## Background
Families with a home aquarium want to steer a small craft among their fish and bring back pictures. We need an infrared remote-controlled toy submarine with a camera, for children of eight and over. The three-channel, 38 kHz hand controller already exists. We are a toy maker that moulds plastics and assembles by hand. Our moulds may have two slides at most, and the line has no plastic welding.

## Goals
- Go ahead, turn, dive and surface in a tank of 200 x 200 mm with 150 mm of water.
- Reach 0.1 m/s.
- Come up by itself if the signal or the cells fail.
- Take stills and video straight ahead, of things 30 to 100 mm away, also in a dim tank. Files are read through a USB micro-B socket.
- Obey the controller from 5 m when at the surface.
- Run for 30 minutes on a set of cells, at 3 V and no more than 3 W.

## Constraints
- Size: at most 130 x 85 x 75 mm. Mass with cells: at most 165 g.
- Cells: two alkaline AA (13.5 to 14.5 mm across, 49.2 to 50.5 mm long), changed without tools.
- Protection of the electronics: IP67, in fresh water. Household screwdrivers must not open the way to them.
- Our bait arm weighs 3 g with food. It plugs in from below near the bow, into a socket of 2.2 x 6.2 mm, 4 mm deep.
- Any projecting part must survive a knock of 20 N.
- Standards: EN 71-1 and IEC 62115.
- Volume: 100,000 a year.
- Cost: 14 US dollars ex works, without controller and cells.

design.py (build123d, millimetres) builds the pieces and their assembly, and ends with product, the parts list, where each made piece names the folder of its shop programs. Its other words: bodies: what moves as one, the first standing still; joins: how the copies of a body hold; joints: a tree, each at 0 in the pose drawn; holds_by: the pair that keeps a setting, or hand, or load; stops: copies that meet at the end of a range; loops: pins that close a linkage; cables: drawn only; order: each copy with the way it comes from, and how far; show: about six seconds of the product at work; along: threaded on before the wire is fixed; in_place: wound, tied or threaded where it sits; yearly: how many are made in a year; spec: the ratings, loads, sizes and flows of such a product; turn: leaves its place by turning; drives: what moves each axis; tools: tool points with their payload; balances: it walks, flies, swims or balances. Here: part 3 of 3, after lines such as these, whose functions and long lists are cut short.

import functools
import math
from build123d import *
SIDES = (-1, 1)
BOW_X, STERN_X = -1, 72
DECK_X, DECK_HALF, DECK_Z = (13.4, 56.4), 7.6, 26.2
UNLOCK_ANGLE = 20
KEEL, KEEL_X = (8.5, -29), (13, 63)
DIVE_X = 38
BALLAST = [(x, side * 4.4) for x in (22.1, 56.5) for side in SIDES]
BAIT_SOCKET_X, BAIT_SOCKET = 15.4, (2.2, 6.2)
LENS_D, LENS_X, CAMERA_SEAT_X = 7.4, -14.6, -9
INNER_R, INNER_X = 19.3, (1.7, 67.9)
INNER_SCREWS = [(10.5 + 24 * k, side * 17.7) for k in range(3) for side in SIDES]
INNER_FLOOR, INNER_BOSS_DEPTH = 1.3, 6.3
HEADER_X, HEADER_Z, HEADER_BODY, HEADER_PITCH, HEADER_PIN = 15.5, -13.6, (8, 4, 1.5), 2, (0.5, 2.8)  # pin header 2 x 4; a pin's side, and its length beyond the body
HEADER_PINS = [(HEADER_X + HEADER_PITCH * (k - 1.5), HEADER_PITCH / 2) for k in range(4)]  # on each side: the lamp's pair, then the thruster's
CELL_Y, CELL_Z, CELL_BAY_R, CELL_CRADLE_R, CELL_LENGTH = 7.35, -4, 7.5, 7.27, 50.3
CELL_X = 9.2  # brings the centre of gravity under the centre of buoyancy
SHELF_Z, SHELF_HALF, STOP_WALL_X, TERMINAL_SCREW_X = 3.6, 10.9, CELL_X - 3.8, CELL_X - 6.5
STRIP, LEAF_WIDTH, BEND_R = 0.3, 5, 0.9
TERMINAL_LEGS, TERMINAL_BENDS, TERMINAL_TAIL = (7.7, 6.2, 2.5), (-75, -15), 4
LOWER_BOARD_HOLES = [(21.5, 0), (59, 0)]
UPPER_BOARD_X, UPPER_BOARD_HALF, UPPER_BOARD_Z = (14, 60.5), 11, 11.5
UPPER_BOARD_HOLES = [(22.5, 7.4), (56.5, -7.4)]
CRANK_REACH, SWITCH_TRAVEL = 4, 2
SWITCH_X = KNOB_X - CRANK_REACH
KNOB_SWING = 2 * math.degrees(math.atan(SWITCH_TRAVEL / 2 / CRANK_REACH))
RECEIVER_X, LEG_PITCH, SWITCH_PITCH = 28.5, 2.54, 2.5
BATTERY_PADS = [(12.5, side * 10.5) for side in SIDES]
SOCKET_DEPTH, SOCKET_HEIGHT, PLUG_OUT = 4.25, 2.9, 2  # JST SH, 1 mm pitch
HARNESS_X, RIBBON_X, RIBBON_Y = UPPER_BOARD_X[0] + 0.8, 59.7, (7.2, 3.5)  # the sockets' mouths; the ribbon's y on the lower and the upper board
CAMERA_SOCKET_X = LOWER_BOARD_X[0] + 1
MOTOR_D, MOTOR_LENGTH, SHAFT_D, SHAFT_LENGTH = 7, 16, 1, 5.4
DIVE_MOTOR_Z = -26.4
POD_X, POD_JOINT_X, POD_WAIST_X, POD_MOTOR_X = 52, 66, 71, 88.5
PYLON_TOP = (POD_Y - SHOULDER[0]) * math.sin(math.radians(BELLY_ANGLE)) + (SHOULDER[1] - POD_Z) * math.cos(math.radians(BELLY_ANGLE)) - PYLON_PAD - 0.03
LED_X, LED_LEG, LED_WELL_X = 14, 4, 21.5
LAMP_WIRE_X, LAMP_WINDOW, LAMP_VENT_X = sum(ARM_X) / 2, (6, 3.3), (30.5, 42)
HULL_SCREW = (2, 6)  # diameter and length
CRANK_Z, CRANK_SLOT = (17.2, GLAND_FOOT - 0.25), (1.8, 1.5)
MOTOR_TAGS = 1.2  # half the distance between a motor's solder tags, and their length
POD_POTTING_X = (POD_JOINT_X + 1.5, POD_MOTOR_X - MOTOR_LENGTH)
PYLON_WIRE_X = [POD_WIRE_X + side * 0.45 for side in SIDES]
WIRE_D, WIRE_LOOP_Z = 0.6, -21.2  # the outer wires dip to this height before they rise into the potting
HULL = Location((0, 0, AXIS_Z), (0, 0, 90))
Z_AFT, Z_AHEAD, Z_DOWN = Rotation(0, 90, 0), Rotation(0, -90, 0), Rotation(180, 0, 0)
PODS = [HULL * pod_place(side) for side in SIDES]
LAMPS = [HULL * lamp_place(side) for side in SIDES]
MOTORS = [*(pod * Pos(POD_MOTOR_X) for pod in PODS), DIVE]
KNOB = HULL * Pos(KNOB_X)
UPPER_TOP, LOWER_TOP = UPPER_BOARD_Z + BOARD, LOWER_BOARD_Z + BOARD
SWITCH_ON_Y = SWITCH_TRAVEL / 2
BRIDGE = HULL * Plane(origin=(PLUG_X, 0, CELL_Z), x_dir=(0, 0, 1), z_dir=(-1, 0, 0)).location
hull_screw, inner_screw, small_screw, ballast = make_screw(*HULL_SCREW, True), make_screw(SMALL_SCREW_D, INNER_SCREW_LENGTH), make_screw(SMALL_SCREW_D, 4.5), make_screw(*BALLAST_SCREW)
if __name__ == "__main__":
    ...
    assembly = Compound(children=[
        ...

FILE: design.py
        *[HULL * Pos(x, y, INNER_FLOOR) * inner_screw for x, y in INNER_SCREWS],  # Inner hull screw
        *[HULL * Pos(x, y, LOWER_TOP) * small_screw for x, y in LOWER_BOARD_HOLES],  # Small screw
        *[HULL * Pos(x, y, UPPER_BOARD_Z) * Z_DOWN * small_screw for x, y in UPPER_BOARD_HOLES],  # Small screw
        *[HULL * Pos(TERMINAL_SCREW_X, side * CELL_Y, SHELF_Z + STRIP) * small_screw for side in SIDES],  # Small screw
        BRIDGE * Pos(0, 0, STRIP) * small_screw,  # Small screw
        *[HULL * Pos(x, y, KEEL[1]) * Z_DOWN * ballast for x, y in BALLAST],  # Ballast screw
    ])


# ---------------------------------------------------------------- the product

def at(place, x=0, y=0, z=0):
    return list((place * Pos(x, y, z)).position)


def way(place, x=0, y=0, z=0):
    return list(Vector(at(place, x, y, z)) - place.position)


def copies(name, first, last):
    return [f"{name}-{k}" for k in range(first, last + 1)]


def moulded(folder, material, finish):
    return {"folder": folder, "material": material, "finish": finish}


def lead(colour, corners, d=WIRE_D):
    """A wire along straight runs between the corners, which it rounds at a radius of four diameters or as its runs allow."""
    corners = [Vector(c) for c in corners]
    runs = [b - a for a, b in zip(corners, corners[1:])]
    through = [(corners[0], runs[0])]
    for corner, before, after in zip(corners[1:], runs, runs[1:]):
        back = min(max(4 * d * math.tan(math.radians(before.get_angle(after)) / 2), 0.5), 0.49 * before.length * (2 if before is runs[0] else 1), 0.49 * after.length * (2 if after is runs[-1] else 1))
        through += [(corner - before.normalized() * back, before), (corner + after.normalized() * back, after)]
    through.append((corners[-1], runs[-1]))
    return {"d": d, "finish": f"{colour} plastic", "through": [["hull", list(point), list(run.normalized())] for point, run in through]}


def to_harness(side, pin, low):
    """Forward under the cells at that height, up round the terminals' shelf, and aft to that pin (0 innermost) of the harness plug, which this bight lets out through the open bow."""
    x, y, z = 1.5 + 0.8 * pin, side * (0.5 + pin), UPPER_TOP + SOCKET_HEIGHT / 2
    return [at(HULL, x, side * (1.2 + 0.8 * pin), low), at(HULL, x, side * 13.4, -7), at(HULL, x, side * 13.4, 6.5), at(HULL, x, y, z), at(HULL, HARNESS_X - PLUG_OUT, y, z)]


def loom_wire(side, k):
    """Inside, from a pin of the header to the harness plug."""
    (x, y), z = HEADER_PINS[k], HEADER_Z + HEADER_BODY[2] + (k + 0.7) * WIRE_D
    beside = side * (y + (HEADER_PIN[0] + WIRE_D) / 2)
    return lead(PIN_COLOURS[k], [at(HULL, x, beside, z), at(HULL, CELL_X + 1, beside, z), *to_harness(side, 4 - k, z)])


def between_hulls(side, k, way):
    """Points (x, degrees under the seam) just off the inner hull, for the first or second wire of a pair."""
    r = INNER_R + 0.8 + 0.62 * k
    return [at(HULL, x, side * r * math.cos(math.radians(angle)), -r * math.sin(math.radians(angle))) for x, angle in way]


def to_header(side, k):
    x, y = HEADER_PINS[k]
    return [at(HULL, 13.3 + 1.3 * k, side * 7, WIRE_LOOP_Z), at(HULL, x, side * y, WIRE_LOOP_Z), at(HULL, x, side * y, HEADER_Z - HEADER_PIN[1])]


def lamp_wire(side, k):
    lamp, z, x, bight = LAMPS[side > 0], (k - 0.5) * LEG_PITCH, LAMP_WIRE_X + (k - 0.5) * 0.7, LED_WELL_X + 2.4
    start = [at(lamp, LED_X + LED_LEG, 0, z), at(lamp, bight, 0, z), at(lamp, bight, -side * 4.3, 0.8 + 0.7 * k), at(lamp, x, -side * 4.3, 0.8 + 0.7 * k), at(lamp, x, -side * (17.2 - 0.6 * k), 1.7)]
    loop = [(23.3, 43), (23.3, 21), (19.6, 21), (19.6, 35), (15.9, 35), (15.9, 21), (12.2, 21), (12.2, 38), (12.6, 55)]
    return lead(PIN_COLOURS[k], [*start, *between_hulls(side, k, loop), *to_header(side, k)])


def thruster_wire(side, k):
    pod, y, x = PODS[side > 0], (2 * k - 1) * MOTOR_TAGS, PYLON_WIRE_X[k]
    start = [at(pod, POD_POTTING_X[1] - MOTOR_TAGS, y), at(pod, POD_JOINT_X, y), at(pod, x), at(pod, x, 0, PYLON_TOP + 3.3 - 0.6 * k)]
    loop = [(x, 23), (54.5, 23), (54.5, 42), (54.5, 60), (19, 60)]
    return lead(PIN_COLOURS[2 + k], [*start, *between_hulls(side, k, loop), *to_header(side, 2 + k)])


def dive_wire(side):
    tag, z = DIVE_MOTOR_Z + MOTOR_LENGTH + MOTOR_TAGS - 0.3, HEADER_Z + HEADER_BODY[2] + HEADER_PIN[1] + 0.7
    return lead("red" if side < 0 else "blue", [at(HULL, DIVE_X - 0.4, side * MOTOR_TAGS, tag), at(HULL, DIVE_X - 8, side * MOTOR_TAGS, z), *to_harness(side, 0, z)])


def camera_cable():
    """Its fold lets the nose be held off while the cable is plugged in."""
    z = LOWER_TOP + 1
    return lead("orange", [at(HULL, x, 0, high) for x, high in ((CAMERA_SEAT_X + 5, 4.6), (6, 4.6), (6, z - 1.8), (-2.5, z - 1.8), (-2.5, z + 0.3), (CAMERA_SOCKET_X - 1, z))], 0.3)


def battery_wire(side):
    x, y = BATTERY_PADS[side > 0]
    tag, z = TERMINAL_SCREW_X - TERMINAL_TAIL + 1, SHELF_Z + STRIP + 0.3
    return lead("red" if side > 0 else "black", [at(HULL, tag, side * CELL_Y, z), at(HULL, tag + 0.5, y, z + 0.8), at(HULL, x, y, z + 0.3), at(HULL, x, y, LOWER_TOP)])


def ribbon_wire(pin):
    (y0, y1), z0, z1, x = RIBBON_Y, LOWER_TOP + SOCKET_HEIGHT / 2, UPPER_TOP + SOCKET_HEIGHT / 2, RIBBON_X + PLUG_OUT
    y = pin - 2.5
    return lead("grey", [at(HULL, x, y0 + y, z0), at(HULL, x + 3.2, y0 + y, z0), at(HULL, x + 3.2, y1 + y, z1), at(HULL, x, y1 + y, z1)])


def thruster_steps(k, propeller_copy):
    return {"group": f"thruster {k}", "steps": [
        {"put": [f"Thruster pod-{k}"]},
        {"put": [f"Shaft seal-{k}"], "from": AHEAD, "travel": 30},
        {"put": [f"Motor-{k}", f"Motor shaft-{k}"], "from": AHEAD, "travel": 35},
        {"put": [propeller_copy], "from": ASTERN, "travel": 12},  # against an anvil on the motor's back, and run before anything is potted
        {"put": [f"Motor potting-{k}"], "in_place": "poured"},
        {"put": [f"Thruster nose-{k}"], "from": AHEAD, "travel": 12},
        {"put": [f"Pylon potting-{k}"], "in_place": "poured"}]}


def lamp_steps(k, tub, hood):
    up = way(LAMPS[k - 1], z=1)
    return {"group": f"lamp {k}", "steps": [
        {"put": [f"Lamp lens-{k}"]},
        {"put": [f"Lamp LED-{k}"], "from": ASTERN, "travel": 15},
        {"put": [f"Lamp potting-{k}"], "in_place": "poured"},
        {"put": [tub], "from": way(LAMPS[k - 1], z=-1), "travel": 12},
        {"put": [hood], "from": up, "travel": 12},
        {"put": [f"Lamp trim-{k}"], "from": up, "travel": 10}]}


YELLOW, DARK, BLACK = "#ffc20e plastic", "#3b3734 plastic", "#1c1c1e plastic"
PIN_COLOURS = ("white", "yellow", "red", "blue")
MOTOR = "coreless DC motor 7 x 16, 3 V, 30 ohm, 7000 rpm, 1 mm shaft with knurled end, sintered bushes, thrust plate"
DIVE_MOTOR = "coreless DC motor 7 x 16, 3 V, 6 ohm, 15000 rpm, 1 mm shaft with knurled end, sintered bushes, thrust plate"
SWITCH = "slide switch SPDT 8.6 x 3.7, 2 mm travel with detent, 6 V 1 A"
CAMERA = "camera module VGA 0.3 MP, fixed focus 70 mm, 3.3 V 0.1 W, with flat cable"
HEADER = "pin header 2 x 4, 2 mm pitch, 2 A"
POTTING = {"bought": "epoxy potting resin", "material": "epoxy", "finish": "light grey plastic"}
ABOVE, BELOW, AHEAD, ASTERN = [0, 0, 1], [0, 0, -1], [0, -1, 0], [0, 1, 0]
LAMP_COPIES = ((1, "Port lamp tub-1", "Port lamp hood-1"), (2, "Starboard lamp tub-1", "Starboard lamp hood-1"))
PROPELLERS = ("port propeller", "starboard propeller", "dive propeller")
PROPELLER_COPIES = ("Left-hand propeller-1", "Right-hand propeller-1", "Dive propeller-1")
SIDE_DRIVE, DIVE_DRIVE = (0.00007, 0.00036, 4900), (0.0005, 0.0009, 6300)  # N m running and stalled, rpm
MOTOR_COPIES = (("Motor-1", "Motor shaft-1"), ("Motor-2", "Motor shaft-2"), ("Dive motor-1", "Dive motor shaft-1"))

product = {
    "name": "Infrared toy submarine with camera",
    "yearly": 100000,
    "pieces": {
        "Upper shell": moulded("upper_shell", "ABS", YELLOW),
        "Lower shell": moulded("lower_shell", "ABS", YELLOW),
        "Bow dome": moulded("bow_dome", "PC", "clear"),
        "Lens surround": moulded("lens_surround", "ABS", BLACK),
        "Inner hull bottom": moulded("inner_hull_bottom", "ABS", BLACK),
        "Inner hull top": moulded("inner_hull_top", "ABS", BLACK),
        "Stern bulkhead": moulded("stern_bulkhead", "ABS", BLACK),
        "Battery cover": moulded("battery_cover", "ABS", YELLOW),
        "Cell door": moulded("cell_door", "ABS", BLACK),
        "Cell holder": moulded("cell_holder", "ABS", BLACK),
        "Top dome": moulded("top_dome", "PC", "clear"),
        "Switch knob": moulded("switch_knob", "ABS", YELLOW),
        "Switch crank": moulded("switch_crank", "ABS", "white plastic"),
        "Thruster pod": moulded("thruster_pod", "ABS", DARK),
        "Thruster nose": moulded("thruster_nose", "ABS", DARK),
        "Dive motor cup": moulded("dive_motor_cup", "ABS", BLACK),
        "Dive grille": moulded("dive_grille", "ABS", YELLOW),
        "Left-hand propeller": moulded("left_hand_propeller", "acetal (POM)", BLACK),
        "Right-hand propeller": moulded("right_hand_propeller", "acetal (POM)", BLACK),
        "Dive propeller": moulded("dive_propeller", "acetal (POM)", BLACK),
        "Shaft seal": moulded("shaft_seal", "rubber NBR", "black rubber"),
        "Port lamp tub": moulded("port_lamp_tub", "PC", "clear"),
        "Starboard lamp tub": moulded("starboard_lamp_tub", "PC", "clear"),
        "Port lamp hood": moulded("port_lamp_hood", "PC", "clear"),
        "Starboard lamp hood": moulded("starboard_lamp_hood", "PC", "clear"),
        "Lamp lens": moulded("lamp_lens", "PC", "clear"),
        "Lamp trim": moulded("lamp_trim", "ABS", YELLOW),
        "Cell terminal": {"folder": "cell_terminal", "material": "phosphor bronze", "finish": "nickel"},
        "Cell bridge": {"folder": "cell_bridge", "material": "phosphor bronze", "finish": "nickel"},
        "Cell spring": {"folder": "cell_spring", "material": "spring steel", "finish": "nickel"},
        "Upper board": {"folder": "upper_board", "material": "FR4", "finish": "green plastic"},
        "Lower board": {"folder": "lower_board", "material": "FR4", "finish": "green plastic"},
        **{name: {"bought": motor, "material": "steel", "finish": "nickel", "grams": 2.7} for name, motor in (("Motor", MOTOR), ("Dive motor", DIVE_MOTOR))},
        **{name: {"bought": motor, "material": "stainless steel 420", "finish": "stainless steel", "grams": 0.12} for name, motor in (("Motor shaft", MOTOR), ("Dive motor shaft", DIVE_MOTOR))},
        "Camera": {"bought": CAMERA, "material": "ABS", "finish": "#4a4a50 plastic", "grams": 0.9},
        "Camera lens": {"bought": CAMERA, "material": "glass", "finish": "#3a4a78 plastic", "grams": 0.1},
        "Infrared receiver": {"bought": "infrared receiver module TSOP38238, 38 kHz, 2.5 to 5.5 V", "material": "epoxy", "finish": "#34343c plastic", "grams": 0.4},
        "Power switch": {"bought": SWITCH, "material": "steel", "finish": "nickel", "grams": 0.3},
        "Switch slider": {"bought": SWITCH, "material": "acetal (POM)", "finish": "black plastic", "grams": 0.02},
        "Harness connector": {"bought": "JST SH 10-way side-entry socket with its keyed plug, 1 A", "material": "PA6", "finish": "ivory plastic", "grams": 0.3},
        "Ribbon connector": {"bought": "JST SH 6-way side-entry socket with its keyed plug, 1 A", "material": "PA6", "finish": "ivory plastic", "grams": 0.2},
        "Feed-through header": {"bought": HEADER, "material": "PA6", "finish": "black plastic", "grams": 0.07},
        "Header pin": {"bought": HEADER, "material": "brass C260", "finish": "brass", "grams": 0.015},
        "Lamp LED": {"bought": "LED 3", "finish": "white plastic"},
        "Cell": {"bought": "CELL AA", "grams": 23},
        "Bow ring": {"bought": "ORING 17x1.5", "material": "silicone", "finish": "dark grey rubber"},
        "Stern ring": {"bought": "ORING 33x1.5", "material": "silicone", "finish": "dark grey rubber"},
        "Knob seal": {"bought": "ORING 4x1", "material": "silicone", "finish": "dark grey rubber"},
        "Motor potting": POTTING,
        "Lamp potting": POTTING,
        "Wire potting": POTTING,
        "Pylon potting": {"bought": "epoxy potting resin, thixotropic", "material": "epoxy", "finish": "light grey plastic"},
        "Hull screw": {"bought": "pan-head tapping screw 2 x 6, triangular recess 2.0, stainless", "material": "stainless steel 304", "finish": "stainless steel", "grams": 0.2,
                       "threads": [{"male": True, "d": HULL_SCREW[0], "pitch": -0.8, "from": [0, 0, 0], "to": [0, 0, -HULL_SCREW[1]]}]},
        "Inner hull screw": {"bought": "TAPPING 1.7x6", "material": "stainless steel 304", "finish": "stainless steel"},
        "Small screw": {"bought": "TAPPING 1.7x4.5", "material": "stainless steel 304", "finish": "stainless steel"},
        "Ballast screw": {"bought": "TAPPING 3.5x6.5", "material": "stainless steel 304", "finish": "stainless steel"},
    },
    "bodies": {
        "hull": ["Lower shell-1"],
        **{name: [MOTOR_COPIES[k][1], PROPELLER_COPIES[k]] for k, name in enumerate(PROPELLERS)},
        "knob": ["Switch knob-1", "Switch crank-1"],
        "slider": ["Switch slider-1"],
        "cover": ["Battery cover-1"],
    },
    "joins": [
        *[[PROPELLER_COPIES[k], MOTOR_COPIES[k][1], "press"] for k in range(3)],
        ["Switch crank-1", "Switch knob-1", "glue"],
        ["Dive grille-1", "Lower shell-1", "snap"],
        ["Cell door-1", "Stern bulkhead-1", "snap"],
        # The inner hull's halves, nose and bulkhead are bonded by an adhesive sealant, laid as one unbroken bead in their grooves; six screws close the halves
        *[[a, b, "glue"] for a, b in (
            ("Lens surround-1", "Inner hull bottom-1"), ("Lens surround-1", "Inner hull top-1"), ("Stern bulkhead-1", "Inner hull bottom-1"), ("Stern bulkhead-1", "Inner hull top-1"),
            ("Inner hull top-1", "Inner hull bottom-1"))],
        *[[a, b, "glue"] for a, b in (
            ("Top dome-1", "Inner hull top-1"), ("Cell holder-1", "Inner hull bottom-1"), ("Camera-1", "Lens surround-1"),
            ("Dive motor cup-1", "Inner hull bottom-1"), ("Dive motor-1", "Dive motor cup-1"), ("Feed-through header-1", "Inner hull bottom-1"), ("Wire potting-1", "Inner hull bottom-1"))],
        *[[f"{a}-{k}", f"{b}-{k}", "glue"] for k in (1, 2) for a, b in (
            ("Motor", "Thruster pod"), ("Motor potting", "Thruster pod"), ("Thruster pod", "Thruster nose"), ("Pylon potting", "Thruster nose"), ("Lamp LED", "Lamp lens"), ("Lamp potting", "Lamp lens"))],
        *[[a, b, "glue"] for k, tub, hood in LAMP_COPIES for a, b in (
            (hood, tub), (f"Lamp lens-{k}", tub), (f"Lamp lens-{k}", hood), (f"Lamp trim-{k}", hood), (tub, "Lower shell-1"), (hood, "Lower shell-1"), (f"Thruster nose-{k}", "Lower shell-1"))],
        *[[spring, "Cell bridge-1", "solder"] for spring in copies("Cell spring", 1, 2)],
        *[[part, "Upper board-1", "solder"] for part in ("Power switch-1", "Infrared receiver-1", "Harness connector-1", "Ribbon connector-2")],
        ["Ribbon connector-1", "Lower board-1", "solder"],
    ],

    "joints": [
        *[{"name": name, "type": "hinge", "on": "hull", "moves": name, "at": at(place), "axis": way(place, 1)} for name, place in zip(PROPELLERS, MOTORS)],
        {"name": "power knob", "type": "hinge", "on": "hull", "moves": "knob", "at": at(KNOB, z=DECK_Z), "axis": ABOVE, "range": [0, KNOB_SWING], "holds_by": ["Knob seal-1", "Switch knob-1"]},
        {"name": "switch", "type": "slide", "on": "hull", "moves": "slider", "at": at(HULL, SWITCH_X, SWITCH_ON_Y, UPPER_TOP + 3), "axis": way(HULL, y=-1), "range": [0, SWITCH_TRAVEL]},
        # At the end of its turn the cover also pulls off aft; the cell door then lifts out and frees the cells and the USB socket
        {"name": "bayonet", "type": "hinge", "on": "hull", "moves": "cover", "at": at(HULL, STERN_X), "axis": ASTERN, "range": [0, UNLOCK_ANGLE], "holds_by": ["Stern ring-1", "Battery cover-1"]},
    ],
    "loops": [{"type": "slot", "between": ["knob", "slider"], "at": at(HULL, SWITCH_X, SWITCH_ON_Y, CRANK_Z[0] + 0.6), "axis": ABOVE, "along": way(KNOB * Rotation(0, 0, -KNOB_SWING / 2), -1)}],
    "stops": [
        *[{"joint": "switch", "at": end, "between": ["Switch slider-1", "Power switch-1"]} for end in (0, SWITCH_TRAVEL)],
        *[{"joint": "power knob", "at": end, "between": ["Switch crank-1", "Inner hull top-1"]} for end in (0, KNOB_SWING)],
        *[{"joint": "bayonet", "at": end, "between": ["Battery cover-1", "Upper shell-1"]} for end in (0, UNLOCK_ANGLE)],
    ],
    # Direct drives, less 0.05 mN m for the shaft seal.
    # Side motors, 4.1 mN m an ampere: 0.36 mN m stalled and 0.07 at 4,900 rpm, where a propeller gives 0.016 N. The boat makes 0.11 m/s, 5 degrees bow-up.
    # Dive motor, 1.9 mN m an ampere: 0.9 mN m stalled and 0.5 at 6,300 rpm. It lifts 0.12 l/s out of the sponsons, which presses the boat down with 0.05 N, and 0.036 N at 2.4 V.
    "drives": [{"joint": name, "by": list(motor), "rated": rated, "peak": peak, "speed": 6 * rpm, "brake": False}
               for name, motor, (rated, peak, rpm) in zip(PROPELLERS, MOTOR_COPIES, (SIDE_DRIVE, SIDE_DRIVE, DIVE_DRIVE))],
    # The socket for the bait arm, which is left off; the four ballast screws are taken out to carry it
    "tools": [{"on": "Lower shell-1", "at": at(HULL, BAIT_SOCKET_X, 0, KEEL[1]), "payload_kg": 0.003}],
    # It displaces 147.5 cm3 and, at 145.1 g with its wires and the boards' parts, floats level with 2.4 g (0.024 N) in hand, or 0.4 g on cells of 24 g; the centre of gravity lies 2.7 mm under the centre of buoyancy.
    "balances": True,
    # VBAT, 3 V, 0.8 A running and 1.15 A with all motors stalled: two AA cells, springs and bridge, terminals, red and black wire to the lower board,
    #   its resettable fuse F1 (1.75 A) and Q1, which blocks reversed cells, and the ribbon to the power switch on the upper board.
    # VSW, 3 V: all that lies behind the switch, which is the stop and cuts every drive; the controller also stops the motors after 60 s without a new command,
    #   and the dive motor if the cells' current, measured by a shunt behind the switch, stays above 1 A.
    #   Port and starboard motor, 0.03 A running and 0.1 A stalled each: H-bridges Q9 to Q12 and Q1 to Q4 of the upper board, harness plug, header, a red and a blue wire each.
    #   Dive motor, 0.3 A running and 0.5 A stalled: H-bridge Q5 to Q8, harness plug, a red and a blue wire.
    #   Controller and status lamps, 10 mA: on the upper board.
    # +3V3, 0.3 A: step-up converter U4 of the lower board, from VSW by the ribbon; with the cell door out, pass transistor Q2 feeds it from the USB socket's 5 V.
    #   Video processor, SDRAM and flash: on the lower board. Camera: by its flat cable. Infrared receiver: on the upper board, by the ribbon.
    #   Two white lamps, 20 mA each: ribbon, transistor Q13 of the upper board, harness plug, header, a white and a yellow wire each.
    # The outer wires' loops let the shut inner hull lie beside the lower shell, keel up, while they are soldered to the header and potted.
    "cables": [
        *[lamp_wire(side, k) for side in SIDES for k in (0, 1)],
        *[thruster_wire(side, k) for side in SIDES for k in (0, 1)],
        *[loom_wire(side, k) for side in SIDES for k in range(4)],
        *[dive_wire(side) for side in SIDES],
        *[battery_wire(side) for side in SIDES],
        *[ribbon_wire(pin) for pin in range(6)],
        camera_cable(),
    ],
    "order": [
        {"put": ["Lower shell-1"]},
        *[thruster_steps(k, PROPELLER_COPIES[k - 1]) for k in (1, 2)],
        *[{"put": [f"@thruster {k}"], "from": way(PODS[k - 1], z=-1), "travel": 25} for k in (1, 2)],
        *[lamp_steps(*lamp) for lamp in LAMP_COPIES],
        *[{"put": [f"@lamp {k}"], "from": way(LAMPS[k - 1], z=-1), "travel": 30} for k in (1, 2)],
        {"group": "dive unit", "steps": [
            {"put": ["Dive motor cup-1"]},
            {"put": ["Shaft seal-3"], "from": ABOVE, "travel": 15},
            {"put": ["Dive motor-1", "Dive motor shaft-1"], "from": ABOVE, "travel": 22}]},
        {"group": "camera board", "steps": [
            {"put": ["Lower board-1"]},
            {"put": ["Ribbon connector-1"], "from": ABOVE, "travel": 8}]},
        {"group": "chassis", "steps": [
            {"put": ["Cell holder-1"]},
            {"put": copies("Cell terminal", 1, 2), "from": ABOVE, "travel": 15},
            {"put": copies("Small screw", 5, 6), "from": ABOVE, "travel": 10},
            {"put": ["@camera board"], "from": ABOVE, "travel": 10},
            {"put": copies("Small screw", 1, 2), "from": ABOVE, "travel": 10}]},
        {"group": "control board", "steps": [
            {"put": ["Upper board-1"]},
            {"put": ["Harness connector-1", "Ribbon connector-2", "Infrared receiver-1"], "from": ABOVE, "travel": 8},
            {"put": ["Power switch-1", "Switch slider-1"], "from": ABOVE, "travel": 8}]},
        {"group": "inner top", "steps": [
            {"put": ["Inner hull top-1"]},
            {"put": ["Top dome-1", "Knob seal-1"], "from": ABOVE, "travel": 10},
            {"put": ["Switch knob-1"], "from": ABOVE, "travel": 12},
            {"put": ["Switch crank-1"], "from": BELOW, "travel": 25},
            {"put": ["@control board"], "from": BELOW, "travel": 35},
            {"put": copies("Small screw", 3, 4), "from": BELOW, "travel": 20}]},
        {"group": "nose", "steps": [
            {"put": ["Lens surround-1"]},
            {"put": ["Camera-1", "Camera lens-1"], "from": ASTERN, "travel": 25},
            {"put": ["Bow ring-1"], "from": AHEAD, "travel": 8}]},
        {"group": "bulkhead", "steps": [
            {"put": ["Stern bulkhead-1"]},
            {"put": ["Stern ring-1"], "from": AHEAD, "travel": 12}]},
        {"group": "inner hull", "steps": [
            {"put": ["Inner hull bottom-1"]},
            {"put": ["Feed-through header-1", *copies("Header pin", 1, 8)], "from": ABOVE, "travel": 25},
            {"put": ["@dive unit"], "from": ABOVE, "travel": 40},
            {"put": ["Dive propeller-1"], "from": BELOW, "travel": 10},  # against an anvil on the motor's back
            {"put": ["@chassis"], "from": ABOVE, "travel": 20},
            {"put": ["@inner top"], "from": ABOVE, "travel": 30},
            {"put": copies("Inner hull screw", 1, 6), "from": ABOVE, "travel": 25},
            {"put": ["@nose"], "from": AHEAD, "travel": 15},  # after the harness and the camera have been plugged in through the open bow
            {"put": ["@bulkhead"], "from": ASTERN, "travel": 12},  # after the ribbon has been plugged in through the open stern
            {"put": ["Wire potting-1"], "in_place": "poured"}]},  # after the hull has been tested with air, and the outer wires soldered on
        {"put": ["@inner hull"], "from": ABOVE, "travel": 40},
        {"put": ["Upper shell-1"], "from": ABOVE, "travel": 40},
        {"put": copies("Hull screw", 1, 4), "from": ABOVE, "travel": 30},
        {"put": ["Bow dome-1"], "from": AHEAD, "travel": 20},
        {"put": copies("Hull screw", 5, 6), "from": AHEAD, "travel": 20},
        {"put": copies("Cell", 1, 2), "from": ASTERN, "travel": 95},
        {"group": "bridge", "steps": [
            {"put": ["Cell bridge-1"]},
            {"put": copies("Cell spring", 1, 2), "from": AHEAD, "travel": 8}]},
        {"group": "door", "steps": [
            {"put": ["Cell door-1"]},
            {"put": ["@bridge"], "from": AHEAD, "travel": 8},
            {"put": ["Small screw-7"], "from": AHEAD, "travel": 14}]},
        {"put": ["@door"], "from": ASTERN, "travel": 45},
        {"put": ["Battery cover-1"], "turn": {"at": at(HULL, STERN_X), "axis": ASTERN, "angle": UNLOCK_ANGLE}, "from": ASTERN, "travel": 35},
        {"put": ["Dive grille-1"], "from": BELOW, "travel": 12},
        {"put": copies("Ballast screw", 1, 4), "from": BELOW, "travel": 12},
    ],
    "show": [
        {"move": {"power knob": KNOB_SWING}, "seconds": 0.5},
        {"move": {"power knob": 0}, "seconds": 0.5},
        {"light": True, "seconds": 0.5},
        {"move": {"port propeller": 1440, "starboard propeller": -1440}, "seconds": 1.3, "steady": True},
        {"move": {"port propeller": 2160, "starboard propeller": -2160, "dive propeller": 1440}, "seconds": 1.3, "steady": True},
        {"move": {"port propeller": 3240, "starboard propeller": -1080, "dive propeller": 2160}, "seconds": 1.2, "steady": True},
        {"move": {"port propeller": 2160, "starboard propeller": 0, "dive propeller": 720}, "seconds": 1.2, "steady": True},
    ],
    "spec": {"size": [75, 115, 65], "grams": 145, "volts": 3, "watts": 3, "run_hours": 0.5, "ip": 67},
}
